**Product**
A solar-powered buildable robot kit: one robot figure with four bases to ride on. The bases are a crawling bug, a two-footed walker, a trike and a turning platform.

**Who it is for**
- An educational toy brand will sell it to children from 8 years, and has it made under contract.
- Children want something that moves soon after it is built. Parents want no batteries.

**Goals**
- A child builds everything at home, without glue or screws.
- All five toys can stay built. The figure changes bases by hand in seconds. Only the toy in play needs to move.
- The figure also rolls along without a base.
- The arms are posed by hand and stay where they are put. One has a claw and reaches at least 65 mm from its shoulder.
- The solar panel can be tipped at least 15 degrees any way towards the light.

**Targets**
- 60,000 kits a year.
- Solar supply: 1.5 V, 0.15 W in full sun. No stored energy.
- Every base runs in full sun on a smooth table or floor, and indoors close under a 50 W halogen lamp.
- Each toy with the figure aboard, moving, stays within 120 × 100 mm on the table and 140 mm in height, with the panel level and leaving out the posed arms.
- The whole kit weighs no more than 150 g, without packaging.

**Constraints**
- Toy safety to EN 71 for the stated age.
- The figure carries no load beyond its own arms.

**Open**
Layout, drive, materials, processes and suppliers.

**Design reasoning**

**What 0.15 W has to do**

The supply decides almost everything. In full sun I have 1.5 V and 0.1 A. A small coreless motor with 7.5 ohm of winding loses 0.75 V in its own resistance and turns the other 0.75 V into speed. At 1 mN m per ampere that is 750 rad/s, or about 7,160 rpm. Less 0.02 A of idle current, it gives 0.08 mN m.

The hardest load is the walker, because it lifts its whole weight on one foot. I estimate 37 g for the figure and 31 g for the walker, so 0.67 N. On a crank of 5.5 mm that needs 3.7 mN m before friction.

**One drive for five toys**

I could put a motor in every base and feed it from the figure's cell through contacts. One ohm of dirty contact at 0.1 A takes 0.1 V from the 0.75 V that makes speed, a loss of 13%, and the figure could not roll alone. So the motor, cell and reduction all live in the figure, and power leaves it through one large toothed wheel in its belly. That wheel is also its road wheel.

A gear lowered onto another gear meshes at almost any angle. A dog coupling would have to be lined up by a child each time.

The belly wheel has 36 teeth of module 0.8, and beside them a ring of 18. The small ring drives bug and walker. The large one drives trike and platform.

**186 to 1 inside a toy body**

A worm would be compact, but at about 30% efficiency it would leave 0.08 × 186 × 0.3 = 4.5 mN m, and I estimate that the walker needs 7 at the belly wheel. Spur and crown gears lose about 10% a mesh.

Two equal stages ahead of the belly wheel would need 11 to 1 each. With an 8-tooth pinion of module 0.5 that means wheels 45 mm across, while with three stages none is more than 22 mm across. The walker with its rider is already 122 mm tall, so I take three:

- motor pinion to crown gear, 8 to 36
- twice 8 to 42
- then 24 to 36 at the belly wheel

The total is 186. The belly wheel turns at 38 rpm with 0.08 × 186 × 0.9⁴ = 9.8 mN m.

The four fast gears are acetal, since the crown gear runs at 1,590 rpm on a dry steel shaft. The drive gear sees only about 0.75 N at its teeth (7.2 mN m over 9.6 mm), so it, the belly wheel and the gears in the bases can be ABS. Only the platform's toothed ring is clear polycarbonate, because its screens are part of it. Two plain 2 mm steel pins, 24 and 20 mm long, carry the gears between motor and belly wheel. The long one lies in blind bores, and pegs of the side windows close the bores of the other, so no pin end is exposed.

**Seating the figure**

The mesh is only as good as the seat. Each hip has a dome with a level groove, 2 mm wide and 0.8 deep, on the belly wheel's own axis. Every base has two tongues whose ridges enter the grooves by 0.6. The ridge's flat top carries the figure at the right gear distance, and the 45 degree ramp below lets it pull out.

Put in backwards, the figure would sit with its small ring on the wrong side. A guard under the left hip then meets the idler of bug or walker. Trike and platform accept it either way.

**Four bases**

*Bug.* With four legs in two alternating sets it would stand on two feet at a time and topple. Six legs on three crankshafts, each middle crank half a turn from its neighbours, set three feet down at a time. The cranks turn at 27 rpm. A pin 13 mm above each shaft guides a slot in the leg.

*Walker.* The feet stand 31 mm off the middle. To balance on one by shifting a 20 g weight, that weight would have to move 68 × 31 / 20 = 105 mm, more than the permitted width. Instead each foot has two rods, which run 51 mm inward from their pegs and so reach 20 mm past the middle. The two feet's rods have to pass each other, so only the head of each rod touches the floor and the shank runs 1.6 mm higher.

*Trike.* The large ring drives the axle through a 14-tooth idler, at 99 rpm on 27 mm wheels. The tail wheel steers 25 degrees each way.

*Platform.* A crown gear under the belly wheel turns a toothed ring with three screens round the figure, at about 10 rpm.

For rolling alone, the figure gets a small clip-on wheel behind it. A skid under each hip, 0.4 mm inside the belly wheel's tip circle, catches it when an arm tips it.

**Pieces a child can press together**

At 60,000 kits a year, with gear teeth, pegs and snaps on most pieces, injection moulding is the obvious process. It asks for walls of about 1.2 to 1.5 mm, 1 degree of draft on walls taller than 3 mm, and 0.6 degrees on long pins. ABS does the frames, cranks and slow gears. Clear polycarbonate does visor, screens, leg plates and the plain wheels.

A plain press fit is too sensitive for small hands and many cavities. Most small pegs therefore touch on four crush ribs, 0.1 mm larger than the hole. Many of the moving joints use split pins with narrow barbs. Running clearance is about 0.2 mm.

The long arm has its elbow at 23 mm, its wrist 17 further, its jaw hinges 11.2 beyond that and jaws of 26: 77 mm in all. Tight pins are meant to hold the pose.

**Panel and leads**

The 40 × 33 mm cell clips into a tray on a 5 mm ball above the back of the head. Its two 0.8 mm leads are pinched in 0.7 mm slits at the tray and again at the motor's cap, to keep a pull off the solder. How hard a pull they hold is to be tested. Between them a slack loop passes an eye behind the head. Motor, leads and cell are bought as one soldered set, which comes with the moulded pinion already pressed on. There is no switch: shade stops the robot.

**Building and mending**

Shafts, gears and belly wheel go into the left shell, and the right shell closes on pegs. Then come motor, side windows, visor, panel and arms. In bug and walker, each crankshaft stands upright on a collar in the left frame, and a funnel in the right frame finds its other end. Cranks and legs follow from outside. The figure lifts out by hand, and no frame has to be opened to take off legs or wheels: the legs and the support wheel come free when the tips of their pins are pinched, and the trike's wheels pull off.

**Check against the brief**

- *Build at home without glue or screws:* no piece needs either, and the one gear that is pressed on steel to a gauge comes fitted. Whether a child of 8 can press all the rest together is to be tested.
- *Change of base by hand, all toys staying built:* met by the common seat. The snap force is to be tested.
- *Rolling without a base:* to be tested.
- *Arm reach 65 mm:* met, 77 mm. Holding the pose, when new and after much use, is to be tested.
- *Panel 15 degrees any way:* met, about 25 sideways and at least 19 fore and aft from level.
- *Supply 1.5 V, 0.15 W, nothing stored:* met.
- *Running in full sun:* to be tested. I estimate 4.5 mN m for the bug, 7 for the walker and 2.5 for the platform, against 9.8. The walker therefore needs roughly three quarters of full sun. The trike has 9.8 × 14/36 × 0.9² = 3.1 mN m at its axle; its load is still to be worked out.
- *50 W halogen lamp:* to be tested, at a distance that gives the walker enough light without softening the plastic.
- *Size:* met. The bug is longest, 104 mm in mid-stride. The walker is widest and tallest, 76 and 122 mm upright. Rocking an estimated 7 degrees each way, it sweeps about 76 + 2 × 46 × sin 7° = 87 mm of width.
- *Mass 150 g:* about 125 g by estimate, to be weighed.
- *EN 71:* to be tested.
- *60,000 a year:* met by the process. With a cavity for each piece of a kit, a mould makes 60,000 / 250 = 240 shots a working day, a few hours' work. Cost has not been worked out.

Some weak spots stay open. The walker leans an estimated 5.5 to 7 degrees on one foot, and its rods then pass with about 2 mm to spare, less when the plastic is warm and the joints are worn. That gap has to be worked out, and the legs' play on their crank pins reduced if it closes, since thinner shanks would bend more. The support arm's clip comes off at every change between floor and base, and is stressed to an estimated 36 MPa where ABS yields at 42. That is too near for repeated bending, so its mouth must be wider. Some polycarbonate pieces, such as the trike's wheels and the wing panes, are pressed over ABS and may craze. They must carry the peg instead of the hole, as the foot rods do, or be ABS. The panel's ball has no stop against turning round and round, so a child can wind up the leads; it needs one.

design.py (build123d, millimetres) builds the pieces and their assembly, and ends with product, the parts list, where each made piece names the folder of its shop programs. Its other words: bodies: what moves as one, the first standing still; joins: how the copies of a body hold; joints: a tree, each at 0 in the pose drawn; loose: taken away before the rest moves; stops: copies that meet at the end of a range; loops: pins that close a linkage; couples: gears, screws, belts and cables; cables: drawn only; order: each copy with the way it comes from, and how far; show: about six seconds of the product at work; along: threaded on before the wire is fixed; yearly: how many are made in a year; spec: the ratings, loads, sizes and flows of such a product; turn: leaves its place by turning; drives: what moves each axis; tools: tool points with their payload; balances: it walks, flies, swims or balances. Part 1 of 4:

FILE: design.py
"""The solar figure Helio, seated in the six-legged bug, and its three other bases."""
from math import acos, atan2, copysign, cos, degrees, hypot, pi, radians, sin, sqrt, tan

from build123d import *


# Moulding and fits
WALL = 1.3
DRAFT = 1  # degrees, on walls
PIN_DRAFT = 0.6  # degrees, on pins, bores and teeth
NO_DRAFT = 3  # faces no taller than this, and fits and bearings, stay square
TIGHT = 0.1  # a press fit is this much larger than its hole: small ones on four crush ribs only
RIB_WIDTH, RIB_ROOM = 0.3, 0.16  # a crush rib, and the clearance between the ribs
STEEL_FIT = 0.04  # an acetal gear on its steel shaft
PLAY = 0.2  # running clearance
LEAD_IN = 0.3
BARB, TIGHT_BARB = 0.4, 0.25  # how far the barbs stand out from a running snap pin, and from the hole of a tight one
BARB_LENGTH, BARB_WIDTH, SLIT = 1.3, 1.8, 1.4  # the barbs are narrow, so that they pass the hole well before the slit shuts
GATE_WELL, WEB_WELL_DEPTH, HUB_WELL_DEPTH = 1.8, 0.3, 0.5  # a gear's gate mark lies in a dimple in its web or hub
SEAM_WIDTH, SEAM_DEPTH = 0.6, 0.25  # moulded panel lines

# Gears: 20 degree involutes
FINE, COARSE = 0.5, 0.8  # modules of the acetal gears and of the frame-moulded gears
PRESSURE_ANGLE = 20
BACKLASH, CROWN_BACKLASH = 0.2, 0.65  # in modules, for a pair; a crown's straight teeth need more
PINION_SHIFT = 0.3
MOTOR_TEETH, CROWN_TEETH, PINION_TEETH, WHEEL_TEETH = 8, 36, 8, 42
DRIVE_TEETH, BELLY_TEETH, BELLY_RING_TEETH, CRANK_TEETH, SMALL_TEETH = 24, 36, 18, 26, 14
GEAR_WIDTH, GEAR_GATE, WEB_GATE = 3, (3.5, 0), (4.6, 0)


def polar(radius, angle, about=(0, 0)):
    return about[0] + radius * cos(radians(angle)), about[1] + radius * sin(radians(angle))


def bow(radius, start, end, about=(0, 0)):
    """For contour: an arc between two angles."""
    return polar(radius, start, about), (polar(radius, (start + end) / 2, about), polar(radius, end, about))


def centres(module, teeth, other):
    """The distance between the axes of two gears."""
    return module * (teeth + other) / 2


def meshed(phase, teeth, other, toward):
    """The angle of a gear's first tooth, if it lies at the angle toward from a gear whose first tooth stands at phase."""
    return toward + 180 + (180 + (toward - phase) * teeth) / other


def slim(d, length):
    """What is left of a pin's diameter after that length of draft."""
    return d - 2 * length * tan(radians(PIN_DRAFT))


def cap_radius(radius, height):
    """The radius of the sphere whose cap has that base radius and height."""
    return (radius**2 + height**2) / (2 * height)


def crown(radius, base, apex):
    """For contour: the arc of a dome from its rim at (radius, base) to the axis."""
    sphere = cap_radius(radius, abs(apex - base))
    return (radius / 2, apex - copysign(sphere - sqrt(sphere**2 - radius**2 / 4), apex - base)), (0, apex)


# Helio's body. Side pieces lie with X to the rear, Y up and Z outward; the origin is the main shaft.
TORSO_R, TORSO_RIM_R, TORSO_RIM, SIDE_R, SIDE_FOOT, SIDE_TOP = 17.2, 16.2, 12.4, 15.3, 13.3, 17.4
SIDE_SPHERE = cap_radius(SIDE_R, SIDE_TOP - SIDE_FOOT)
HEAD_AT, HEAD_R, HEAD_SIDE, HEAD_EDGE, HEAD_DRAFT, BROW = (1, 12.3), 14, 11.6, 2.4, 2.5, 18
CREST_R, CREST_SIDE, CREST_SPAN = 15.7, 9, (-8, 86)
HIP_AT = (0, -centres(COARSE, DRIVE_TEETH, BELLY_TEETH))
HIP_R, HIP_IN, HIP_OUT, HIP_DOME_R, HIP_DOME_FOOT, HIP_TOP = 14.4, 8, 10.2, 8, 11.5, 14.1
HIP_SPHERE = cap_radius(HIP_DOME_R, HIP_TOP - HIP_DOME_FOOT)
HIP_OUTLINE = [(-9.8, -11.5), (-17.2, -21.7, 2), *bow(HIP_R, 207, 320, HIP_AT), (23.8, -17.6, 2), (10, -11.5)]
HIP_RIM_RADII, HIP_RIM_EDGE, HIP_RIM_SPAN = (12.9, 14.2), 4.4, (160, 224)  # a guard on each side of the belly wheel
HIP_KEY_END = 296  # the left guard runs on underneath: it meets the idler if Helio is seated backward
SKID_R, SKID_SPAN = 14.8, (276, 294)  # a skid under each hip catches the bare figure when an arm tips it
GROOVE_WIDTH, GROOVE_DEPTH = 2, 0.8  # in the hip domes, for the bases' cradles
HIP_RING_R, HIP_RING_SPAN, HIP_PEG, HIP_RING_RIBS = 11.6, (133, 407), 1.8, 27
HIP_PEGS = [polar(9.8, a) for a in (180, 270, 360)]
WINDOW_IN, WINDOW_OUT, WINDOW_THICK = 9.8, 14.8, 1.2
WINDOW_SPAN, WINDOW_INNER_SPAN, WINDOW_TIP_R = (-94, 184), (-62, 152), 13
GREEN_ANGLE, SPOKE_ANGLE, SPOKE_WIDTH, SPOKE_FOOT = 80, -50, 4.6, 11
GREEN_AT = polar(centres(FINE, PINION_TEETH, WHEEL_TEETH), GREEN_ANGLE)
WINDOW_PEGS = [polar(hypot(*GREEN_AT), a) for a in (GREEN_ANGLE, SPOKE_ANGLE)]
PANE_R, PANE_FOOT = 9.6, 16.8  # the crescent window in the head
EMBLEM = [((3, -2), 7.2, 0.7), ((-0.3, 2), 7, 0.3), ((4.6, 2.4), 3.6, -0.1), ((-1.2, -2.8), 4.6, 0.1)]  # place, diameter, height over the dome's top
PEG = 2.2
TORSO_POST, NAPE_POST, TAIL_POST, POST_D, TAIL_BAR = polar(14.1, 223), polar(17, 20, HEAD_AT), (18.6, -18.4), 4.4, 4.2
TAIL_KEY, TAIL_KEY_ANGLE = 3.7, 160  # sets the support arm so that the bare figure leans back on its wheel
LEAD_D, LEAD_SLIT = 0.8, 0.7  # slits in holder and motor cap pinch the leads, and keep a pull off their solder joints
LEAD_EYE, LEAD_EYE_AT = 2.4, polar(20.6, 20, HEAD_AT)  # the leads, which come soldered on, click in sideways
BALL_AT, BALL_D, BALL_NECK, BALL_LEAN = (11, 31.2), 5, 2.8, 25
NECK_PROFILE = [(0, 0), (BALL_NECK / 2, 0), (BALL_NECK / 2, 3.4), (3, 5.6), (3, 6.6), (0, 6.6)]  # it flares into the crest
FACE_TILT, FACE_FOOT, FACE_RISE, FACE_D = 12, 17.3, 2, 19
BROW_LUG, CHIN_LUG = (6.4, 2.6, 18.4), (6, 1.8, -10.4)  # width, height, place up the face's plane
BROW_LUG_SPAN, CHIN_LUG_SPAN = (12.6, 17.2), (13, 16.4)
VISOR_WIDTH, VISOR_IN, VISOR_THICK, VISOR_END, VISOR_APEX, CHIN_WIDTH, CHIN_END = 20, 14.4, 1.2, 78, 6, 11, 46
VISOR_CENTRE = polar(hypot(*HEAD_AT), degrees(atan2(HEAD_AT[1], HEAD_AT[0])) + FACE_TILT - 90)
FACE_RIM, FACE_APEX, FACE_HOLLOW = 0.9, 2.3, 0.7
EYE_D, EYE_BORE, EYE_HEIGHT, EYE_SEAT, EYE_PLACES = 5.2, 2.4, 1.3, 1.8, [(3.45, 1.2), (-3.45, 1.2)]

# Gearbox: levels along X
SHAFT_D, SHAFT_BORE, SHAFT_SEAT, MAIN_SHAFT, PLAIN_SHAFT = 2, 2.15, 2.05, 24, 20  # ISO 2338 pins
SHAFT_END_ROOM = 0.8  # the gears' hubs locate the main shaft, so the white gear may sit this far off its place
BELLY_HALF, BELLY_RING_END, BELLY_AXLE = 3.5, -7.6, 3.2
DRIVE_HUB_END, DRIVE_TIP_D, DOG_WIDTH, DOG_DEPTH = -8, 20.4, 1.4, 1.4
WHITE_FACES, GREEN_FACES, RED_FACES = (3.9, 5.1), (5.6, 6.8), (7.3, 8.3)
GREEN_PINION_END, RED_HUB_END, WHITE_THRUST = 2.6, 9.7, (3, 0.2)  # the thrust ring: diameter, height
PILOT_R, PILOT_END = 3.6, 8.9  # three fins centre the red gear until its shaft goes in
CROWN_RADII = (8.5, 9.6)
MOTOR_X = RED_FACES[1] + FINE * (1.4 + PINION_SHIFT + MOTOR_TEETH / 2)
MOTOR_D, MOTOR_LENGTH, MOTOR_SHAFT, MOTOR_STUB, MOTOR_NOSE, MOTOR_FRONT = 6, 12, 0.8, 4, 2.2, 12.3  # coreless motor 6 x 12
MOTOR_PINION_SPAN = (1.3, 4.6)
TROUGH_D, TROUGH_START, TROUGH_END = 8.6, MOTOR_FRONT - 1, MOTOR_FRONT + MOTOR_LENGTH
MOTOR_CAP_D, MOTOR_CAP_DEPTH = 11, 2.8
LID_END = TROUGH_END - MOTOR_CAP_DEPTH

# Sockets of the arms
SHOULDER_PEG, SHOULDER_DEPTH, SHOULDER_SLOT, SHOULDER_SLOT_SPAN = 4, 2.8, (4.1, 6.3), (-102, 57)
SHOULDER_PLATE_R, SHOULDER_SWING = 8.3, (99, 216)  # the round plate under the shoulder, and the arm's two ends on it
STOP_LUG, STOP_LUG_HALF, STOP_FLOOR = (5.5, 8.2), 14, 16.3  # the shoulder's lug swings in a recess of that plate
SHORT_ARM_AT, SHORT_ARM_PIN, SHORT_ARM_SEAT = (-10, -3.6), 3.4, (12, 16.2)

# Solar cell and its holder; the origin is the ball
CELL_WIDTH, CELL_LENGTH, CELL_BOARD, CELL_TOP, CELL_BORDER, CELL_FRONT = 33, 40, 1.4, 2.4, 2.4, -23.5
CELL_PADS = [(7, 12), (-7, 12)]  # solder pads
HOLDER_WIDTH, HOLDER_FRONT, HOLDER_REAR, HOLDER_CORNER, HOLDER_BOW = 37, -27.2, 18.5, 4, 1.2
HOLDER_BOTTOM, HOLDER_TOP, HOLDER_FLOOR = 2.8, 6.2, 5.6
HOLDER_MID = (HOLDER_BOTTOM + HOLDER_TOP) / 2
CLIP_LENGTH, CLIP_HOOK, CLIP_GAP, CLIP_NOTCH, CLIP_CATCH, SIDE_CLIP_Y = 15.6, 3.4, 1.5, 3.6, 0.6, -6.2
CLIP_PLACES = [Pos(CELL_WIDTH / 2, SIDE_CLIP_Y), Pos(-CELL_WIDTH / 2, SIDE_CLIP_Y) * Rot(0, 0, 180), Pos(0, CELL_FRONT + CELL_LENGTH) * Rot(0, 0, 90)]
HOLDER_WINDOW = (4.2, 13.6, 7, 14.6)
HOLDER_LIP, LEAD_GRIP = (15.5, 7.5), 4  # the front lip's half width and top; the length of the slits for the leads
SOCKET_D, SOCKET_LIP, SOCKET_SLIT = 7.4, 0.95, 3.1  # the socket is moulded in one with the tray
SADDLE_WIDTH, SADDLE_FOOT = 1.6, 1.5  # the ball bears on a rib; the jaws' lips are moulded through the tray on each side of it

# Long right arm. Its pieces lie with X along the arm.
SHOULDER_D, SHOULDER_BACK, SHOULDER_FRONT = 9, -6.4, 10
SHOULDER_X = SIDE_TOP + PLAY + 0.1 + SHOULDER_D / 2
SHOULDER_HOOK, SHOULDER_HOOK_WIDTH, SHOULDER_HOOK_GRIP = (-5.9, -4.8), 3, 7
SHOULDER_CATCH, SHOULDER_RELIEF = 0.45, (1, 0.6)  # the slit that lets the hook spring: width, end
ARM_ROD, ARM_ROD_GRIP, ARM_ROD_SOLID = 4.2, 8, 2.4
BULGE_D, BULGE_END, ELBOW, ELBOW_LUG_R, ELBOW_LUG_THICK, ELBOW_PIN = 9.6, 17.4, 23, 3, 3, 2.6
FOREARM_D, FOREARM_FLAT, FOREARM_END, FOREARM_SPIGOT, WRIST, WRIST_PIN = 9.4, 4.3, 12.2, (7.8, 0), 17, 2.6
TONGUE_R, WRIST_LUG_R, WRIST_LUG_HALF = 2.8, 4.4, 2.9
FLANGE_D, FLANGE_AT, CLAW_RIB_END, CLAW_NECK, CLAW_STEM, CLAW_HEAD_D, CLAW_HEAD_END = 13, 4.8, 9, 3.8, 2.8, 4.8, 17.8
CLAW_DISC_SPAN, CLAW_DISC_D = (12.6, 15.8), 11.4
CLAW_CATCH, CLAW_RELIEF = 0.15, 4.4  # the disc's clip, and the slit behind it that lets it spring
JAW_AT, JAW_POST_D, JAW_POST_HALF, JAW_PIN = (11.2, 4), 4, 5.6, 2
JAW_HALF, JAW_START, JAW_END, JAW_BACK, JAW_EAR_R, JAW_BOSSES = 7, 6.4, 26, 2.9, 2, [(14, 0), (20, 0)]
JAW_RIM = 0.05 - JAW_AT[1]
JAW_PIN_DEPTH, JAW_RAMP, JAW_RELIEF = 0.8, 0.6, 2.8  # the posts' chamfers spread the ears, which a slit on each side lets spring
JAW_NOTCHES, JAW_NOTCH_DEPTH = [(10.4, 12.6), (15.6, 18.6)], 0.6

# Short left arm. The upper piece lies as on Helio, with its origin where its pin leaves the shell.
KNOB_D, KNOB_X, SHORT_REACH, SHORT_NECK, SHORT_ELBOW_PIN = 6.8, 3.4, 7.4, 4.4, 3.4
SHORT_SLIT_WIDTH, SHORT_SLIT, SHORT_ELBOW_SLIT, SHORT_ELBOW_SINK = 1, 0.9, 3.2, 0.7  # the slits of its pins run on into knob and neck
LINK_WIDTH, LINK_THICK, LINK_SPAN, LINK_END, HAND_PEG = 6.4, 4, 4.2, 7, 2.6
HAND_R, HAND_THICK, HAND_CAP_D, HAND_CAP_THICK = 5.6, 1.5, 6, 1.6

# Support wheel for the bare figure
SUPPORT_D, SUPPORT_WIDTH, SUPPORT_ARM, SUPPORT_AXLE, SUPPORT_SPOKES = 13.5, 2.8, 17, 3.6, 6
SUPPORT_HUB, SUPPORT_EYE = 4.6, (-2.2, 3.7)  # the wheel runs in line with the belly wheel

# Crank drive and cradle, common to bug and walker
GEAR_PITCH = centres(COARSE, CRANK_TEETH, CRANK_TEETH)
SMALL_PITCH = centres(COARSE, CRANK_TEETH, SMALL_TEETH)
SEAT_HEIGHT = centres(COARSE, BELLY_RING_TEETH, CRANK_TEETH)  # of the belly wheel, over the idler
GEAR_FACES = (-7.2, -4.2)
AXLE_D, AXLE_FLAT, KEY_WIDTH, KEY_PLAY, KEY_TOP, COLLAR_D = 4.2, 1.2, 1.4, 0.1, 2.9, 7
GATE_RECESS = 0.4  # a shaft ends this far inside its crank, so that its gate mark rubs on nothing
BEARING_LENGTH, SHAFT_STOP_D = 2.6, 6.4  # a second collar stands each shaft upright on its left bearing
# The idlers' pins: root, journal, boss, core, length in the boss. The belly wheel leaves room only for a slim one under it
SLIM_PIN, STOUT_PIN = (4.2, 2.8, 5.4, 2, 3), (6.4, 4.6, 7.2, 3, 5)
THRUST_PIN, THRUST_PIN_R = 2.6, 9  # a pin on the right frame keeps each gear against its shaft's collar
THROW, CRANK_THICK, CRANK_HUB_R, CRANK_PIN, CRANK_SLIT = 5.5, 3, 3.5, 4.6, 2.2
CRADLE_HALF, CRADLE_IN, CRADLE_OUT, CRADLE_ABOVE, CRADLE_CATCH = 9.5, 11.9, 15.9, 2.6, 0.6

# Bug. Side pieces lie with X to the rear, Y up and Z outward; the origin is the front idler's axis.
BUG_SHAFTS = (-GEAR_PITCH, GEAR_PITCH, GEAR_PITCH + 2 * SMALL_PITCH)
BUG_SMALL_IDLER = GEAR_PITCH + SMALL_PITCH
BUG_BOSS_TOPS, BUG_BOSS_R = (21.8, 18.6, 18.6), 5.9
BUG_RIM, BUG_FACE, BUG_TOP = 12.4, 16, 15.8
BUG_NOSE_AT, BUG_NOSE_R, BUG_DISC_AT, BUG_DISC_R = (-25.5, 6.3), 9.5, (44.9, 9.4), 15.5
BUG_WINDOW = (20, 5, (0, 9.4))
BUG_KEEL = (BUG_NOSE_AT[1] - BUG_NOSE_R, 0.6)  # levels of the lower edge
NOSE_BAND, NOSE_SCREEN_END, NOSE_SCREEN_ANGLE, NOSE_SPAN = (-10.5, -3), 10, 168, (78, 212)
NOSE_PEG_AT = polar(6.2, 130, BUG_NOSE_AT)
NOSE_GEAR_ROOM = 24.4  # a relief inside the band clears the front gear when the screen is pushed home against the chin
TRIM_RADII, TRIM_SPAN, TRIM_THICK, BUG_CAP_D = (9.6, 13.8), (62, 274), 1.3, 12
TRIM_PEGS = [polar(11.7, sum(TRIM_SPAN) / 2 + a) for a in (-84, 0, 84)]
BUG_SEAM, BUG_DISC_SEAM, BUG_DIMPLE, CAP_RING = 8.5, (14.4, 125, 225), (5, 2.2, (-29.6, 11)), (6.2, 9.3, 0.8)
GUIDE_HEIGHT, GUIDE_PIN, GUIDE_FOOT = 13, 3.3, 5.4
LEG_FOOT, LEG_PLATE, LEG_COVER, LEG_HUB_R, LEG_HUB = 14.6, 1.5, 4.5, 3.7, 4.1
LEG_OUTLINE = [(4.3, -LEG_FOOT, 2.5), (4.3, 20), (5.4, 22), (5.4, 26.6, 1.5), (-8.2, 24, 4), (-8.2, -LEG_FOOT, 8)]
COVER_OUTLINE = [(3.7, -14, 2), (3.7, -6.4, 1.5), (-1, -4.4), ((-4.3, -0.8), (-2.4, 3.8)), (-2.4, 21, 1.6), (1.9, 21), (4.8, 21.8, 1), (4.8, 25.9, 1.2),
                 (-7.6, 23.5, 3.5), (-7.6, -14, 7.4)]
LEG_RIB, LEG_TOE_RIB = (8, 1.3, (-5, 11), 90), (4.6, 5.9, 205, 262, (-0.2, -6.4))
BUG_AXIS = LEG_FOOT + THROW  # over the floor

# Walker. Side pieces lie as the bug's; the origin is the idler's axis.
WALKER_RIM, WALKER_FACE, WALKER_BOSS_TOP, WALKER_BOSS_D = 12.4, 17.4, 26.2, 12
WALKER_OUTLINE = [(-33, -5.4, 7), (31.4, -5.4, 7), (31.4, 6, 6), (15.5, 14.2, 6), (-15.5, 14.2, 6), (-33, 6.4, 6)]
WALKER_THRUST_ANGLE = 70  # the thrust pins stand above the line of the gears, clear of the idler's teeth
WALKER_SEAMS = [[(-5.6, -3), (-7.2, 1.3), (-13.8, 1.3)], [(-0.6, 5.6), (-1.2, 11.6)]]
WALKER_VENTS, VENT_LENGTH, VENT_PITCH = (9.2, 1.6), 4.6, 1.2
WALKER_BAR_AT, WALKER_KNOB_D, WALKER_KNOB_TOP = (32.7, 11.4), 9.2, 21
BUMPER_HALF, BUMPER_ENDS, BUMPER_FRONT, BUMPER_THICK, BUMPER_LEVELS = 17.6, -35.2, -39, 2, (4.2, 7.2, 10)
BUMPER_PEG = (3.6, 2, (-26, 5.7))
CANOPY_R, CANOPY_CENTRE, CANOPY_LEG, CANOPY_SLOT = 40, (9.5, 15), (10, -28.4), (4.6, 24)
CANOPY_BEAD = (1.3, 0.35)  # width, height
CANOPY_OUTLINE = [(-14.8, 10.6, 4), (14.8, 10.6, 4), (14.2, 24), (10.4, 39, 5), (-10.4, 39, 5), (-14.2, 24)]
GEAR_GUARD_RADII, GEAR_GUARD_SPAN, GEAR_GUARD_SIDES, GEAR_GUARD_TOP = (11.8, 13.1), (140, 246), (-7.8, -1.8), (-29.9, 11.6)
WING_ANGLE, WING_R, WING_CREST, WING_THICK = 27, 150, (20, 23.6), 1.6  # the wing lies along X from the front crankshaft
WING_OUTLINE = [(-13.4, 14.9, 4.5), (-13.4, -2.8, 5), (-6.4, -2.8), *bow(6.4, 180, 0), (6.4, -2.8), (12.4, -2.8, 1), (12.4, 6.3, 3), (56.4, 6.3),
                (56.4, 14.3, 4)]
WING_POSTS, WING_PEGS, WING_RECESS = [(-8.2, 4.2), (9.8, 2.6)], [(24, 10), (42, 10)], (5.6, 2.2, (-3, 11.4))
WING_STEP, WING_STEP_R, WING_SINK = 0.6, 7.7, 0.3  # the sunken border round the bearing
WING_PANE_OUTLINE, WING_PANE_RIBS, WING_PANE_PITCH = [(13, 7.4), (13, -1.8, 1), (55, -1.8, 7), (55, 7.4)], 18, 2
WALKER_LEG, WALKER_EYE_D, WALKER_ARCH_R, WALKER_LEG_THICK, WALKER_EAR = 30.7, 8, 10.3, 6, 2.8
# One leg carries the whole walker, 33 off its middle: long eyes on slim pins take that moment with little friction
WALKER_EYE, WALKER_BORE, WALKER_PIN, WALKER_PIN_SOLID, WALKER_END_PLAY = 7, 4.25, 4, 1.6, 0.4
WALKER_DIMPLES = [(-11.4, -8.4), (11.8, -11.6)]
WALKER_THIGH = [(-12.4, -15.8, 1), (0.6, -23.4), (13.6, -20, 1), (15.2, 0), *bow(WALKER_ARCH_R, 0, -180), (-14.6, 0)]
WALKER_SHIN = [(-3.4, -WALKER_LEG), (6.2, -WALKER_LEG), (12.8, -20.6), (9, -16), (3.4, -18.4)]
ANKLE = (4, WALKER_EAR, 1.2)  # the peg in the foot rail: length, width, place
RAIL_LENGTH, RAIL_WIDTH, RAIL_HEIGHT, RAIL_END, RAIL_END_HEIGHT, ROD_AT = 53, 7.7, 4, 9, 5.8, 22
ROD_LENGTH, ROD_WIDTH, ROD_SEAT, ROD_HEAD, ROD_GROOVE = 51, 4.8, 1.6, (10, 6.6), 0.6
ROD_HEIGHT, ROD_SLOPE, ROD_EDGE = 4.4, 1.2, 0.6  # the rod's back falls by that angle from the peg to the tip
WALKER_AXIS = RAIL_HEIGHT + WALKER_LEG + THROW  # over the floor

# Trike. Side pieces lie as the bug's; the origin is the front axle.
TRIKE_WHEEL_D, TAIL_WHEEL_D, TREAD_WIDTH, TREAD_RIBS, TREAD_DEPTH = 27, 26, 6, 36, 0.5
TRIKE_RIM, TRIKE_FACE, TRIKE_BOSS_TOP, TRIKE_NOSE_R = 12.4, 16, 19.2, 9.5
TRIKE_GEAR_FACES = (-GEAR_WIDTH / 2, GEAR_WIDTH / 2)
TRIKE_IDLER_ANGLE, TRIKE_SEAT_ANGLE = -22, 44
TRIKE_IDLER_AT = polar(centres(COARSE, SMALL_TEETH, SMALL_TEETH), TRIKE_IDLER_ANGLE)
TRIKE_SEAT_AT = polar(centres(COARSE, SMALL_TEETH, BELLY_TEETH), TRIKE_SEAT_ANGLE, TRIKE_IDLER_AT)
TRIKE_OUTLINE = [*bow(TRIKE_NOSE_R, 90, 270), (46, -TRIKE_NOSE_R, 3), (37, 6.4, 2), (14, 6.4, 2), (11.5, TRIKE_NOSE_R, 2)]
TRIKE_WINDOW = [(19.5, -3.8, 1), (37.6, -3.8, 0.8), (34.2, 2.4, 1), (19.5, 2.4, 1)]
TRIKE_VENTS = (16.6, -0.7)
TRIKE_POST, TRIKE_THRUST_PIN_AT = (39.6, -5.4), polar(4.4, 60)
TRIKE_NOSE_SPAN, TRIKE_SCREEN_ANGLE, TRIKE_SCREEN_HALF, TRIKE_SCREEN_SIDES = (90, 268), 148, 42, (-4, 10)
TRIKE_SCREEN_PEG = TRIKE_NOSE_R * cos(radians(TRIKE_SCREEN_HALF))
TAIL_AT, TAIL_BOSS_R, KINGPIN_X, KINGPIN, KINGPIN_LUG = (59.5, (TAIL_WHEEL_D - TRIKE_WHEEL_D) / 2), 8, 7.6, 3.6, (2.4, 6.2)
STEER, TILLER, TILLER_STOP, TAIL_AXLE, TAIL_CAP_D = 25, 6.5, 3.5, 3.4, 12
HUB_CAP_D, HUB_CAP_STEP, HUB_CAP_HEIGHT, HUB_RIB, HUB_PEGS = 23.7, 7.4, 3.2, (8.4, 3, 8), [(0, 6), (0, -6)]

# Orbiting platform. Its pieces lie as they stand, round the Z axis.
ORBIT_TEETH, TABLE_CROWN_TEETH, TABLE_PINION_TEETH, PLATFORM_SEAT_HEIGHT = 54, 30, 12, 31
TABLE_CROWN_AT = (-9.6, 0)
TABLE_IDLER_R, TABLE_IDLER_REACH = COARSE * (ORBIT_TEETH - CRANK_TEETH) / 2, centres(COARSE, TABLE_PINION_TEETH, CRANK_TEETH)
TABLE_IDLER_ANGLE = degrees(acos((TABLE_IDLER_REACH**2 - TABLE_IDLER_R**2 - TABLE_CROWN_AT[0] ** 2) / (-2 * TABLE_IDLER_R * TABLE_CROWN_AT[0])))
TABLE_IDLER_AT = polar(TABLE_IDLER_R, TABLE_IDLER_ANGLE)
SETTLE = 0.15  # how far the belly wheel sinks in its play
# The crown's teeth lie outside its pitch circle: further in they would cut into the belly wheel's as they leave the mesh
TABLE_CROWN_ROOT, TABLE_CROWN_RADII, TABLE_PIN = PLATFORM_SEAT_HEIGHT - SETTLE - COARSE * (BELLY_TEETH / 2 + 1.4), (11.8, 13), 3.6
TABLE_PEDESTAL, TABLE_GEAR_TOP, TABLE_CROWN_WEB, TABLE_REST_AT = 9.2, 13.5, 14.1, (1.4, -3)  # a rest under the mesh keeps the crown level
DISH_FLOOR, DISH_R, DISH_RIM, DISH_RIM_TOP, DISH_FOOT_HALF, DISH_TAB_HALF, DISH_TAB_TOP = (4.6, 6), 24.8, (26.4, 28.4), 9.6, 19, 17, 16.8
DISH_WINDOWS = [[(2, 7.6), (2, 13.6), (7, 13.6), (12.4, 8.6), (12.4, 1.6), (5.4, 1.6), (4.6, 4.8)], [(16, 1.6), (20.6, 1.6), (18.6, 8), (16, 8)],
                [(2, 17), (11, 17), (2, 20.6)]]
DISH_RIBS = [(-4.6, 23.6, -0.55, 0.55), (-0.55, 0.55, -23.6, 23.6), (13.65, 14.75, -18.6, 18.6)]
SEAT_POSTS, SEAT_POST_D = [(14.4, 11.4), (14.4, -11.4), (-7.2, -16.4)], 4  # the posts clear the ring's teeth in all its play
SEAT_WHEEL_ROOM = (16.5, 4.6)  # radius and half width of the hollow for the belly wheel in the seat's bars
SEAT_SLIT, SEAT_SLIT_END = (8, 9), 24  # two slits free each tongue from its cheek
ORBIT_FOOT, ORBIT_ARM, ORBIT_TOP, ORBIT_IN, ORBIT_R = 11, 17.4, 19.4, 23.8, 26
SCREEN_R, SCREEN_KNEE, SCREEN_TIP, SCREEN_WINDOW = 35, 24, (28.6, 44.6), (7, 22.4, 36.4)
SCREEN_OUTLINE = [(-13.8, ORBIT_ARM), (13.8, ORBIT_ARM), (12.4, SCREEN_KNEE), (9, SCREEN_TIP[1], 6), (-9, SCREEN_TIP[1], 6), (-12.4, SCREEN_KNEE)]
ORBIT_ARM_OUTLINE = [(32.3, 12.4), (31.4, 14.9), (18, 17.4), (20.4, 14.4)]
SEAT_FOOT, SEAT_R, SEAT_HALF, SEAT_EAVE, SEAT_TOP, SEAT_TONGUE_HALF, SEAT_TOE = ORBIT_TOP + 0.2, 22.3, 15.6, 26, 29, 30, 25.4


def contour(*points):
    """A closed outline. A point is (x, y), (x, y, corner radius), or ((x, y), (x, y)) for an arc through the first to the second."""
    spots = [Vector(*(p[1] if isinstance(p[0], tuple) else p[:2])) for p in points]
    corners = []
    for k, (point, spot) in enumerate(zip(points, spots)):
        if len(point) == 3:
            back, ahead = (spots[k - 1] - spot).normalized(), (spots[(k + 1) % len(spots)] - spot).normalized()
            half = radians(back.get_angle(ahead)) / 2
            leg, middle = point[2] / tan(half), spot + (back + ahead).normalized() * (point[2] / sin(half) - point[2])
            corners.append((spot + back * leg, middle, spot + ahead * leg))
        else:
            corners.append((spot, None, spot))
    runs = []
    for k, (point, (start, middle, end)) in enumerate(zip(points, corners)):
        last = corners[k - 1][2]
        if isinstance(point[0], tuple):
            runs.append((last, Vector(*point[0]), start))
        elif (start - last).length > 1e-6:
            runs.append((last, start))
        if middle:
            runs.append((start, middle, end))
    edges = [Edge.make_line(*run) if len(run) == 2 else Edge.make_three_point_arc(*run) for run in runs]
    if sum((edge @ (k / 4)).cross(edge @ ((k + 1) / 4)).Z for edge in edges for k in range(4)) < 0:  # clockwise
        edges = [Edge.make_line(*run[::-1]) if len(run) == 2 else Edge.make_three_point_arc(*run[::-1]) for run in runs[::-1]]
    return Face(Wire(edges))


def sector(inner, outer, start, end, about=(0, 0)):
    return contour(*bow(outer, start, end, about), *bow(inner, end, start, about))


def rectangle(x0, x1, y0, y1, radius=0):
    return contour(*((x, y, radius) if radius else (x, y) for x, y in ((x0, y0), (x1, y0), (x1, y1), (x0, y1))))


def oblong(length, width, at=(0, 0), angle=0):
    """A slot with round ends, by its overall length."""
    a, b = polar((length - width) / 2, angle, at), polar((width - length) / 2, angle, at)
    return contour(*bow(width / 2, angle - 90, angle + 90, a), *bow(width / 2, angle + 90, angle + 270, b))


def prism(outline, base, top, draft=None):
    """The outline, extruded from the level base to the level top and narrowing by its draft."""
    height = abs(top - base)
    draft = DRAFT * (height > NO_DRAFT + 1e-6) if draft is None else draft
    solids = [Solid.extrude_taper(face, (0, 0, height), draft) if draft else Solid.extrude(face, (0, 0, height)) for face in outline.faces()]
    return Compound([Pos(0, 0, base) * (solid if top > base else solid.mirror(Plane.XY)) for solid in solids])


def pad(outline, base, top, draft=None):
    add(prism(outline, base, top, draft))


def pocket(outline, mouth, floor, draft=None):
    add(prism(outline, mouth, floor, draft), mode=Mode.SUBTRACT)


def rounded_prism(outline, base, top, radius, draft=None):
    """A prism whose far edge is rounded."""
    solid = prism(outline, base, top, draft).solid()
    return solid.fillet(radius, solid.faces().sort_by(Axis.Z)[-1 if top > base else 0].edges())


def bar(outline, plane, start, end):
    """An outline in another plane, extruded square from start to end along that plane's normal."""
    return plane * prism(outline, start, end, 0).solid()


def lathed(*profile):
    """The solid that a profile of (radius, height) points sweeps round Z."""
    return Solid.revolve(Plane.XZ * contour(*profile), 360, Axis.Z)


def pin(d, base, top, lead=0, draft=None):
    """A round pin, d across at the level base, with draft if it is long and a lead-in at its tip."""
    length, way = abs(top - base), copysign(1, top - base)
    draft = PIN_DRAFT * (length > NO_DRAFT + 1e-6) if draft is None else draft
    tip = d / 2 - (length - lead) * tan(radians(draft))
    return lathed((0, base), (d / 2, base), (tip, top - way * lead), *([(tip - lead, top)] if lead else []), (0, top))


def boss(d, base, top, *places, draft=None):
    with Locations(*(places or [(0, 0)])):
        add(pin(d, base, top, draft=draft))


def ribbed_outline(body, crest, stretch=0):
    """A circle, or a slot that much longer, with four crush ribs whose crests lie on the diameter crest."""
    land, foot, points = degrees(RIB_WIDTH / crest), degrees((RIB_WIDTH + RIB_ROOM) / body), []
    for turn in (0, 180):
        arcs = [(body, -90, -45 - foot), (crest, -45 - land, land - 45), (body, foot - 45, 45 - foot), (crest, 45 - land, 45 + land), (body, 45 + foot, 90)]
        for d, start, end in arcs:
            points += bow(d / 2, turn + start, turn + end, polar(stretch / 2, turn))
    return contour(*points)


def ribbed_hole(d, stretch=0):
    """The outline of a hole that grips a plain pin of that size."""
    return ribbed_outline(d + RIB_ROOM, d - TIGHT, stretch)


def ribbed_pin(hole, base, top, lead=LEAD_IN):
    """A pin that grips in a plain hole of that size."""
    return prism(ribbed_outline(hole - RIB_ROOM, hole + TIGHT), base, top, 0).solid() & pin(hole + 2 * TIGHT, base, top, lead + TIGHT, 0)


def peg(hole, base, top, *places):
    """A peg that is pressed into a hole of that size."""
    with Locations(*(places or [(0, 0)])):
        add(ribbed_pin(hole, base, top))


def bore(d, mouth, floor, *places, draft=None):
    with Locations(*(places or [(0, 0)])):
        add(pin(d, mouth, floor, draft=draft), mode=Mode.SUBTRACT)


def countersink(d, mouth, way, size=LEAD_IN):
    """The lead-in of a bore that runs from the level mouth up (way 1) or down (-1)."""
    add(lathed((0, mouth), (d / 2 + size, mouth), (d / 2, mouth + way * size), (0, mouth + way * size)), mode=Mode.SUBTRACT)


def gate_well(at, face, depth=WEB_WELL_DEPTH):
    with Locations(at):
        add(pin(GATE_WELL, face, face - depth, depth / 3), mode=Mode.SUBTRACT)


def seam(face, *points):
    """A panel line through the points, in the level face."""
    for (x0, y0), (x1, y1) in zip(points, points[1:]):
        line = oblong(hypot(x1 - x0, y1 - y0) + SEAM_WIDTH, SEAM_WIDTH, ((x0 + x1) / 2, (y0 + y1) / 2), degrees(atan2(y1 - y0, x1 - x0)))
        pocket(line, face, face - SEAM_DEPTH)


def vents(face, at, length=VENT_LENGTH):
    """Three short grooves, one above the other."""
    with Locations(at):
        with GridLocations(0, VENT_PITCH, 1, 3):
            seam(face, (-length / 2, 0), (length / 2, 0))


def ribbed_bore(d, mouth, floor, *places):
    with Locations(*(places or [(0, 0)])):
        pocket(ribbed_hole(d), mouth, floor, 0)


def join_post(side, *places):
    """Where the posts of two halves meet at Z = 0: the left one ends in a peg, the right one in its hole."""
    if side > 0:
        peg(PEG, 0, PLAY - NO_DRAFT, *places)
    else:
        bore(PEG, 0, NO_DRAFT, *places)


def snap_pin(hole, start, grip, slit, width=SLIT):
    """A pin along Z: crush ribs near its root hold its setting, and two barbs beyond grip keep it in.
    Its slit, which lies in the YZ plane, reaches down to the level slit."""
    radius, barb, tip = (hole - RIB_ROOM) / 2, hole / 2 + TIGHT_BARB, grip + BARB_LENGTH
    shank = pin(2 * radius, start, tip, RIB_ROOM, 0)
    head = lathed((0, grip), (barb, grip), (barb, grip + 0.3), (radius - RIB_ROOM, tip), (0, tip))
    barbs = head & prism(rectangle(-hole, hole, -BARB_WIDTH / 2, BARB_WIDTH / 2), grip, tip).solid()
    ribs = ribbed_pin(hole, start, min(grip - 1, start + NO_DRAFT), RIB_ROOM)
    return shank.fuse(ribs, barbs).cut(prism(rectangle(-width / 2, width / 2, -hole, hole), slit, tip + 1, 0))


def barb_room(d, floor, grip):
    """The way of the two core blades that form the undersides of an upright snap pin's barbs."""
    return [prism(rectangle(s * (d / 2 - 0.5), s * (d / 2 + 1.1), -BARB_WIDTH / 2 - 0.1, BARB_WIDTH / 2 + 0.1), floor, grip, 0).solid() for s in (1, -1)]


def upright_snap_pin(d, floor, base, grip, slit=SLIT, solid=-0.8):
    """A split pin along the mould's pull, on a plate between the levels floor and base, with a window under each barb.
    Its slit ends the length solid above the plate."""
    shank = pin(d, floor, grip + BARB_LENGTH, draft=0)
    for blade in barb_room(d, floor, grip):
        add(blade.cut(shank), mode=Mode.SUBTRACT)
    add(pin(d, base, grip + BARB_LENGTH, LEAD_IN, 0))
    head = lathed((0, grip), (d / 2 + BARB, grip), (d / 2 + BARB, grip + 0.3), (d / 2 - LEAD_IN, grip + BARB_LENGTH), (0, grip + BARB_LENGTH))
    add(head & prism(rectangle(-d, d, -BARB_WIDTH / 2, BARB_WIDTH / 2), grip, grip + BARB_LENGTH).solid())
    add(bar(contour((-slit / 2, base + solid, 0.5), (slit / 2, base + solid, 0.5), (slit / 2 + 0.1, grip + 2), (-slit / 2 - 0.1, grip + 2)), Plane.XZ,
            -d / 2 - 0.01, d / 2 + 0.01), mode=Mode.SUBTRACT)


def gear_outline(module, teeth, shift=0, less=0, inner=False):
    """Involute teeth, the first on +X. less is taken off all round, for draft. inner: the hole of a ring with inner teeth."""
    pitch, angle = module * teeth / 2, radians(PRESSURE_ANGLE)
    base = pitch * cos(angle)
    tip, root = pitch + module * (1.25 if inner else 1 + shift) - less, pitch - module * (0.85 if inner else 1.25 - shift) - less
    thickness = module * (pi / 2 + 2 * shift * tan(angle) + BACKLASH / 2 * (1 if inner else -1)) - 2 * less

    def half(radius):
        roll = acos(base / max(radius, base))
        return degrees(thickness / (2 * pitch) + tan(angle) - angle - tan(roll) + roll)

    foot = max(base, root)
    middle, points = foot + 0.4 * (tip - foot), []
    for k in range(teeth):
        rising, falling = ([polar(r, 360 * k / teeth + side * half(r)) for r in (root, foot, middle, tip)] for side in (-1, 1))
        points += [rising[0], rising[1], (rising[2], rising[3]), falling[3], (falling[2], falling[1]), falling[0]]
    return contour(*points)


def teeth_pad(module, teeth, base, top, shift=0):
    """A spur gear between two levels; a wide one has draft on its flanks."""
    height = abs(top - base)
    if height <= NO_DRAFT + 1e-6:
        return pad(gear_outline(module, teeth, shift), base, top)
    ends = [Pos(0, 0, z) * gear_outline(module, teeth, shift, less) for z, less in ((base, 0), (top, 1.2 * height * tan(radians(PIN_DRAFT))))]
    loft(ends, ruled=True)


def crown_teeth(module, teeth, root, inner, outer, shift=0):
    """Teeth that stand up from the level root between two radii; their pitch plane lies 1.4 modules, plus the pinion's shift, above it."""
    flank, half, top = tan(radians(PRESSURE_ANGLE)), module * (pi - 2 * CROWN_BACKLASH) / 4, root + (2.1 + shift) * module
    foot, tip = half + (1.4 + shift) * module * flank, half - 0.7 * module * flank
    tooth = bar(contour((-foot, root), (foot, root), (tip, top), (-tip, top)), Plane.YZ, inner, outer)
    with PolarLocations(0, teeth):
        add(tooth)


def handed(part, side):
    """Side pieces are built with +Z outward; the right one (side -1) is the mirror image."""
    return part if side > 0 else mirror(part, Plane.XY)


def side_sphere(less=0):
    """The sphere that the torso's side, and the windows in it."""
    radius, centre = SIDE_SPHERE - less, SIDE_TOP - SIDE_SPHERE
    return lathed((0, centre), (radius, centre), (polar(radius, 45, (0, centre)), (0, centre + radius)))


def torso_body(less=0, foot=0):
    flank = (TORSO_R - 0.27 - less, TORSO_RIM / 2), (TORSO_RIM_R - less, TORSO_RIM - less / 2)
    skin = [(SIDE_R, SIDE_FOOT), crown(SIDE_R, SIDE_FOOT, SIDE_TOP)] if not less else [crown(*flank[1], SIDE_TOP - less)]
    return lathed((0, foot), (TORSO_R - less, foot), flank, *skin)


def head_body(less=0, foot=0):
    brow = polar(HEAD_R - less, 180 - BROW, HEAD_AT)
    outline = contour(*bow(HEAD_R - less, 5, 180 - BROW, HEAD_AT), polar(12.3, 270 - BROW, brow), (-8, -2), (8, -2),
                      polar(12, 275, polar(HEAD_R - less, 5, HEAD_AT)))
    return rounded_prism(outline, foot, HEAD_SIDE - less, HEAD_EDGE - less, HEAD_DRAFT)


def hip_gap():
    """The room between the hip plates, which opens the torso's underside for the belly wheel."""
    with BuildSketch() as outline:
        add(contour(*HIP_OUTLINE))
        offset(amount=0.25, kind=Kind.INTERSECTION)
    return prism(outline.sketch, -1, HIP_IN).solid()


def skid_gap():
    """The room between the two skids."""
    return prism(sector(HIP_R - 1, SKID_R + 0.3, SKID_SPAN[0] - 2, SKID_SPAN[1] + 2, HIP_AT), -1, HIP_IN, 0).solid()


def trough_gap():
    """The notch under the motor's trough."""
    return prism(rectangle(TROUGH_START - 1, TROUGH_END + 1, -TROUGH_D / 2 - 0.3, TROUGH_D / 2 + 0.3), -1, MOTOR_X).solid()


def along_motor(d, start, end):
    return Pos(0, 0, MOTOR_X) * Rot(0, 90, 0) * pin(d, start, end, draft=0)


def window_outline(less=0):
    (start, end), (inner_start, inner_end) = WINDOW_SPAN, WINDOW_INNER_SPAN
    ease = 5 * less
    return contour(*bow(WINDOW_OUT - less, start + ease, end - ease), polar(WINDOW_TIP_R + less, end - ease),
                   (polar(11 + less, end - 12), polar(WINDOW_IN + less, inner_end)), bow(WINDOW_IN + less, inner_end, inner_start)[1],
                   (polar(11 + less, start + 12), polar(WINDOW_TIP_R + less, start + ease)))


def crescent(more=0):
    """The head's window, drawn upright."""
    with BuildSketch() as outline:
        with Locations((0, hypot(*GREEN_AT))):
            Circle(PANE_R + more)
        Circle(PANE_FOOT - min(more, 0.1), mode=Mode.SUBTRACT)
        fillet(outline.vertices().filter_by(lambda v: abs(v.X) > 5 and abs(hypot(v.X, v.Y) - PANE_FOOT) < 0.2), 0.6 + more / 2)
    return outline.sketch


def face_plane():
    """In a side piece: Z out of Helio's face and Y up along it."""
    return Plane(origin=(0, 0, 0), x_dir=(0, 0, 1), z_dir=(*polar(1, 180 - FACE_TILT), 0))


def tail_bar(length):
    """Half of the bar that the support arm clips on; its key lies in the clip's mouth."""
    add(pin(TAIL_BAR, 0, length, draft=-PIN_DRAFT))
    pad(Rot(0, 0, TAIL_KEY_ANGLE) * rectangle(0, TAIL_BAR / 2 + 0.9, -TAIL_KEY / 2, TAIL_KEY / 2), 0, length, -PIN_DRAFT)


def lug_outline(lug, more=0):
    return oblong(lug[0] + more, lug[1] + more, (0, lug[2]))

def shell(side):
    """Half of Helio's body: torso, head and hip plate, with the bearings of all three shafts."""
    with BuildPart() as part:
        add(torso_body())
        add(head_body())
        with Locations(HEAD_AT):
            add(lathed((0, 0), (CREST_R, 0), (CREST_R - 0.3, CREST_SIDE, 1), (0, CREST_SIDE)) & prism(sector(5, CREST_R + 1, *CREST_SPAN), 0,
                HEAD_SIDE).solid())
        for lug, span in ((BROW_LUG, BROW_LUG_SPAN), (CHIN_LUG, CHIN_LUG_SPAN)):
            add(face_plane() * rounded_prism(lug_outline(lug), *span, 0.5, 0))
        pocket(rectangle(-30, 30, -30, 40), 0, -5, 0)
        # Hip plate, with a dome whose groove takes the cradle of a base
        hip = prism(contour(*HIP_OUTLINE), HIP_IN, HIP_OUT).solid()
        add(hip.chamfer(1.2, None, hip.faces().sort_by(Axis.Z)[-1].edges().filter_by(lambda e: e.center().Y < HIP_OUTLINE[0][1] - 0.1)))
        dome = lathed((0, HIP_IN), (HIP_DOME_R, HIP_IN), (HIP_DOME_R, HIP_DOME_FOOT), crown(HIP_DOME_R, HIP_DOME_FOOT, HIP_TOP))
        groove = bar(sector(HIP_SPHERE - GROOVE_DEPTH, HIP_SPHERE + 1, 45, 135, (0, HIP_TOP - HIP_SPHERE)), Plane.XZ, -GROOVE_WIDTH / 2, GROOVE_WIDTH / 2)
        with Locations(HIP_AT):
            add(dome.cut(groove))
            add(lathed((0, HIP_IN), (HIP_DOME_R - WALL, HIP_IN), (HIP_DOME_R - WALL, HIP_OUT), crown(HIP_DOME_R - WALL, HIP_OUT, HIP_TOP - 2)),
                mode=Mode.SUBTRACT)
            bore(HIP_PEG, HIP_OUT, HIP_IN, *HIP_PEGS)
        add(torso_body(WALL, -0.5), mode=Mode.SUBTRACT)
        add(head_body(WALL, -0.5), mode=Mode.SUBTRACT)
        add(hip_gap(), mode=Mode.SUBTRACT)
        pad(sector(*HIP_RIM_RADII, HIP_RIM_SPAN[0], HIP_KEY_END if side > 0 else HIP_RIM_SPAN[1], HIP_AT), HIP_IN, HIP_RIM_EDGE)
        pad(sector(HIP_R - 1.6, SKID_R, *SKID_SPAN, HIP_AT), HIP_IN, HIP_OUT)
        # Windows, and the two spokes that carry the window ring
        pocket(window_outline(), SIDE_TOP + 1, HEAD_SIDE + 0.1, 0)
        pocket(Rot(0, 0, GREEN_ANGLE - 90) * crescent(), HEAD_SIDE + 0.5, HEAD_SIDE - 2)
        for angle in (GREEN_ANGLE, SPOKE_ANGLE):
            spoke = Rot(0, 0, angle) * prism(rectangle(WINDOW_IN - 1.4, WINDOW_OUT + 0.8, -SPOKE_WIDTH / 2, SPOKE_WIDTH / 2), SIDE_TOP, SPOKE_FOOT).solid()
            add(spoke & side_sphere(WINDOW_THICK))
        # Bearings
        main_seat, green_seat = (RED_HUB_END + PLAY, GREEN_FACES[1] + 0.4) if side > 0 else (PLAY / 2 - DRIVE_HUB_END, PLAY - GREEN_PINION_END)
        boss(POST_D, SIDE_TOP - 1, main_seat)
        boss(POST_D, SPOKE_FOOT, green_seat, GREEN_AT)
        # Posts that join the halves
        add(Pos(*TORSO_POST) * pin(POST_D - 0.2, 0, SIDE_TOP, draft=-PIN_DRAFT) & torso_body(0.5))
        boss(POST_D + 0.6, 0, NO_DRAFT + 2, NAPE_POST)
        with Locations(TAIL_POST):
            tail_bar(HIP_IN)
        join_post(side, TORSO_POST, NAPE_POST, TAIL_POST)
        if side > 0:
            bore(PEG, SIDE_TOP, 2, TORSO_POST)
            bore(PEG, NO_DRAFT + 2, 2, NAPE_POST)
            boss(LEAD_EYE + 2.2, 0, NO_DRAFT - 0.6, LEAD_EYE_AT)
            bore(LEAD_EYE, 0, NO_DRAFT, LEAD_EYE_AT)
            pocket(oblong(LEAD_EYE + 1, LEAD_SLIT, polar(LEAD_EYE / 2 + 0.3, -50, LEAD_EYE_AT), -50), 0, NO_DRAFT)
            with PolarLocations(0, 3, 60):
                pad(rectangle(1.6, PILOT_R, -WALL / 2, WALL / 2), SIDE_TOP - 1, PILOT_END)
            bore(POST_D + 2 * PLAY, PILOT_END, main_seat)
            # The belly wheel's axle
            boss(BELLY_AXLE + 2.2, HIP_TOP - 1.5, BELLY_HALF + PLAY / 2, HIP_AT)
            with Locations(HIP_AT):
                add(pin(BELLY_AXLE, BELLY_HALF + PLAY / 2, BELLY_RING_END - 3, LEAD_IN))
            bore(BELLY_AXLE - 0.6, HIP_TOP, BELLY_HALF + 1.5, HIP_AT)
            # The motor's trough, which ends in a collar, and a notch in the rim for its lid
            add(trough_gap(), mode=Mode.SUBTRACT)
            pocket(rectangle(WINDOW_IN + 1, TROUGH_END, -TROUGH_D / 2 - 0.05, TROUGH_D / 2 + 0.05), SIDE_TOP, MOTOR_X, 0)
            add(along_motor(TROUGH_D, TROUGH_START, TROUGH_END) & prism(rectangle(0, 40, -9, 9), 0, MOTOR_X, 0).solid())
            add(prism(rectangle(WINDOW_OUT - 0.2, TORSO_RIM_R, -TROUGH_D / 2 - 1.2, TROUGH_D / 2 + 1.2), MOTOR_X - 2.6, MOTOR_X).solid() & torso_body(0.3))
            add(along_motor(TROUGH_D, LID_END + 0.1, TROUGH_END))
            add(along_motor(MOTOR_D + RIB_ROOM, MOTOR_FRONT, LID_END + 0.1), mode=Mode.SUBTRACT)
            add(Pos(0, 0, MOTOR_X) * Rot(0, 90, 0) * prism(ribbed_hole(MOTOR_D), LID_END + 0.1, TROUGH_END), mode=Mode.SUBTRACT)
            add(along_motor(MOTOR_D - 0.5, TROUGH_START, MOTOR_FRONT), mode=Mode.SUBTRACT)
            # The panel's ball
            neck = Pos(*BALL_AT) * Rot(0, 0, -BALL_LEAN) * Rot(90, 0, 0) * Rot(0, 0, 90) * lathed(*NECK_PROFILE)
            add(neck.cut(Pos(*HEAD_AT) * pin(2 * CREST_R + 0.2, 0, -4, draft=0)))
            with Locations(BALL_AT):
                Sphere(BALL_D / 2, rotation=(0, 0, 90))
            bore(1.2, BALL_D / 2, -BALL_D / 2, BALL_AT, draft=0)
            for place, d, height in EMBLEM:
                add(Pos(*place) * pin(d, SIDE_TOP - 2.6, SIDE_TOP + height, 0.25, 0) - side_sphere(0.6))
            for end in SHORT_ARM_SEAT:
                boss(SHORT_ARM_PIN + 2.6, sum(SHORT_ARM_SEAT) / 2, end, SHORT_ARM_AT)
            bore(SHORT_ARM_PIN, SHORT_ARM_SEAT[0] - 1, SIDE_TOP, SHORT_ARM_AT, draft=0)
        else:
            bore(PEG, SIDE_TOP, 4.4, TORSO_POST)
            boss(BELLY_AXLE + 2.2, HIP_TOP - 1.5, PLAY - BELLY_RING_END, HIP_AT)
            ribbed_bore(slim(BELLY_AXLE, BELLY_HALF - BELLY_RING_END + PLAY), PLAY - BELLY_RING_END, PLAY + NO_DRAFT - BELLY_RING_END, HIP_AT)
            pad(sector(TORSO_R - WALL + 0.05, TORSO_R - 0.05, -14.5, 14.5), 0, TROUGH_D / 2 + 0.1 - MOTOR_X)  # closes the notch under the trough
            # The shoulder's plate: the ends of its recess stop the arm, so the hook never meets the ends of its slot
            plate, recess = SIDE_TOP + PLAY, (SHOULDER_SWING[0] - STOP_LUG_HALF, SHOULDER_SWING[1] + STOP_LUG_HALF)
            add(pin(2 * SHOULDER_PLATE_R, STOP_FLOOR - 0.2, plate, PLAY))
            pad(sector(3, SHOULDER_PLATE_R - 0.6, recess[0] - 8, recess[1] + 8), STOP_FLOOR, STOP_FLOOR - WALL + 0.1)
            pocket(sector(STOP_LUG[0] - 0.3, SHOULDER_PLATE_R + 0.5, *recess), plate, STOP_FLOOR)
            boss(SHOULDER_PEG + 2.8, STOP_FLOOR, SIDE_TOP - SHOULDER_DEPTH - 1.2)
            bore(SHOULDER_PEG, plate, SIDE_TOP - SHOULDER_DEPTH, draft=0)
            pocket(sector(*SHOULDER_SLOT, *SHOULDER_SLOT_SPAN), plate, plate - NO_DRAFT)
        bore(SHAFT_BORE, 0, MAIN_SHAFT / 2 + SHAFT_END_ROOM, draft=0)
        bore(SHAFT_SEAT, 0, SIDE_TOP, *WINDOW_PEGS, draft=0)
        if side < 0:  # the long bores open out toward their mouths
            bore(SHAFT_SEAT + 0.25, green_seat, PLAIN_SHAFT / 2 - 1, GREEN_AT)
            bore(SHAFT_BORE + 0.2, main_seat, MAIN_SHAFT / 2 - 2.6)
        countersink(SHAFT_BORE, main_seat, 1, 0.5)
        with Locations(GREEN_AT):
            countersink(SHAFT_SEAT, green_seat, 1, 0.5)
    return handed(part.part, side)


def make_left_shell():
    return shell(1)


def make_right_shell():
    return shell(-1)


def window_ring(side):
    """The smoke-clear ring in the torso's side. The left one carries the motor's lid."""
    with BuildPart() as part:
        pad(window_outline(0.08), MOTOR_X, SIDE_TOP, 0)
        add(side_sphere(), mode=Mode.INTERSECT)
        if side > 0:
            add(along_motor(TROUGH_D, TROUGH_START, LID_END) & prism(rectangle(0, 40, -9, 9), MOTOR_X, 20, 0).solid())
        add(side_sphere(WINDOW_THICK) & pin(2 * WINDOW_OUT + 0.4, 0, SIDE_TOP, draft=0), mode=Mode.SUBTRACT)
        if side > 0:
            add(along_motor(MOTOR_D + RIB_ROOM, TROUGH_START, LID_END), mode=Mode.SUBTRACT)
        peg(SHAFT_SEAT, SPOKE_FOOT + 3, SPOKE_FOOT, *WINDOW_PEGS)
    return handed(part.part, side)


def make_left_window_ring():
    return window_ring(1)


def make_right_window_ring():
    return window_ring(-1)


def make_head_window():
    with BuildPart() as part:
        pad(crescent(0.4), -1, 0)
        pad(crescent(TIGHT / 2), 0, WALL - 0.2)
    return part.part


def make_hip_ring():
    height = HIP_DOME_FOOT - HIP_OUT
    with BuildPart() as part:
        add(lathed((HIP_DOME_R + 0.1, 0), (HIP_RING_R, 0), (HIP_RING_R, height - 0.2), (HIP_DOME_R + 0.1, height + 0.1)))
        add(prism(sector(1, HIP_RING_R + 1, *HIP_RING_SPAN), 0, 2), mode=Mode.INTERSECT)
        with PolarLocations(0, HIP_RING_RIBS, HIP_RING_SPAN[0] + 7, HIP_RING_SPAN[1] - HIP_RING_SPAN[0] - 14, endpoint=True):
            add(bar(contour((-0.45, height + 0.2), (0, height - 0.25), (0.45, height + 0.2)), Plane.YZ, HIP_DOME_R + 0.7, HIP_RING_R - 0.6), mode=Mode.SUBTRACT)
        peg(HIP_PEG, 0, HIP_IN - HIP_OUT + 0.2, *HIP_PEGS)
    return part.part


def visor_profile(more, flare=0):
    """Helio's brow and chin as seen from the side, in the face's coordinates: X up the face, Y out of it."""
    slope = 90 - BROW + FACE_TILT
    top, chin = bow(VISOR_IN + more, 90 - VISOR_END, slope, VISOR_CENTRE), bow(FACE_FOOT + more, slope, 90 + CHIN_END)
    (chin_x, chin_y), (top_x, top_y) = chin[1][1], top[0]
    return contour(*top, *chin, (chin_x - flare, chin_y), (chin_x - flare, 0), (top_x + flare, 0), (top_x + flare, top_y))


def visor_room():
    """What lies behind the visor: Helio's front, and the face under the dome."""
    dome = lathed((0, 10), (FACE_D / 2 + 0.1, 10), (FACE_D / 2, FACE_FOOT), (FACE_D / 2, FACE_FOOT + FACE_RIM),
                  crown(FACE_D / 2, FACE_FOOT + FACE_RIM, FACE_FOOT + VISOR_APEX - VISOR_THICK))
    return bar(visor_profile(0, 5), Plane.YZ, -VISOR_WIDTH, VISOR_WIDTH).fuse(Pos(0, FACE_RISE) * dome)


def make_visor():
    """A clear helmet: it covers the face and clamps the halves by their brow and chin lugs."""
    half, rim = VISOR_WIDTH / 2, FACE_D / 2 + VISOR_THICK
    with BuildPart() as part:
        add(bar(visor_profile(VISOR_THICK), Plane.YZ, -VISOR_WIDTH, VISOR_WIDTH))
        with BuildSketch() as plan:
            add(rectangle(-half, half, FACE_RISE, 40))
            add(rectangle(-CHIN_WIDTH / 2, CHIN_WIDTH / 2, CHIN_LUG[2] - 2.4, FACE_RISE + 1, 2.5))
        add(prism(plan.sketch, 0, 25), mode=Mode.INTERSECT)
        with Locations((0, FACE_RISE)):
            add(lathed((0, 12), (rim + 0.2, 12), (rim, FACE_FOOT + VISOR_THICK), crown(rim, FACE_FOOT + VISOR_THICK, FACE_FOOT + VISOR_APEX)))
        add(rounded_prism(lug_outline(BROW_LUG, 2.6), BROW_LUG_SPAN[0], BROW_LUG_SPAN[1] - 0.5, 0.4))
        add(visor_room(), mode=Mode.SUBTRACT)
        for width, height, rise in (BROW_LUG, CHIN_LUG):
            pocket(Pos(0, rise) * ribbed_hole(height, width - height), 5, 25, 0)
    return part.part


def make_face_plate():
    radius = (FACE_D + TIGHT) / 2
    with BuildPart() as part:
        add(lathed((0, 0), (radius, 0), (radius, FACE_RIM), crown(radius, FACE_RIM, FACE_APEX)))
        add(lathed((0, 0), (radius - 3, 0), crown(radius - 3, 0, FACE_HOLLOW)), mode=Mode.SUBTRACT)
        bore(EYE_D + PLAY, FACE_APEX + 1, EYE_SEAT, *EYE_PLACES)
        boss(EYE_D + PLAY, EYE_SEAT - 0.7, EYE_SEAT, *EYE_PLACES)
        peg(EYE_BORE, EYE_SEAT, EYE_SEAT + EYE_HEIGHT - 0.2, *EYE_PLACES)
    return part.part


def make_eye():
    with BuildPart() as part:
        add(lathed((EYE_BORE / 2, 0), (EYE_D / 2, 0), (EYE_D / 2, EYE_HEIGHT, 0.7), (EYE_BORE / 2, EYE_HEIGHT, 0.4)))
    return part.part


def make_motor_cap():
    """Pressed over the trough's collar. The leads enter from below, and the slit in its end pinches them."""
    with BuildPart() as part:
        add(lathed((0, WALL), (MOTOR_CAP_D / 2 - 0.05, WALL, 1), (MOTOR_CAP_D / 2 + 0.05, -MOTOR_CAP_DEPTH), (0, -MOTOR_CAP_DEPTH)))
        bore(TROUGH_D - TIGHT, -MOTOR_CAP_DEPTH, 0)
        add(pin(TROUGH_D - TIGHT + 2 * LEAD_IN, -MOTOR_CAP_DEPTH - 1, LEAD_IN - MOTOR_CAP_DEPTH, LEAD_IN), mode=Mode.SUBTRACT)
        pocket(rectangle(-MOTOR_CAP_D, 2, -LEAD_SLIT / 2, LEAD_SLIT / 2), WALL, 0)
        for face in (WALL, -MOTOR_CAP_DEPTH):
            pocket(rectangle(-MOTOR_CAP_D, -2.4, -0.55, 0.55), face, 0)
    return part.part
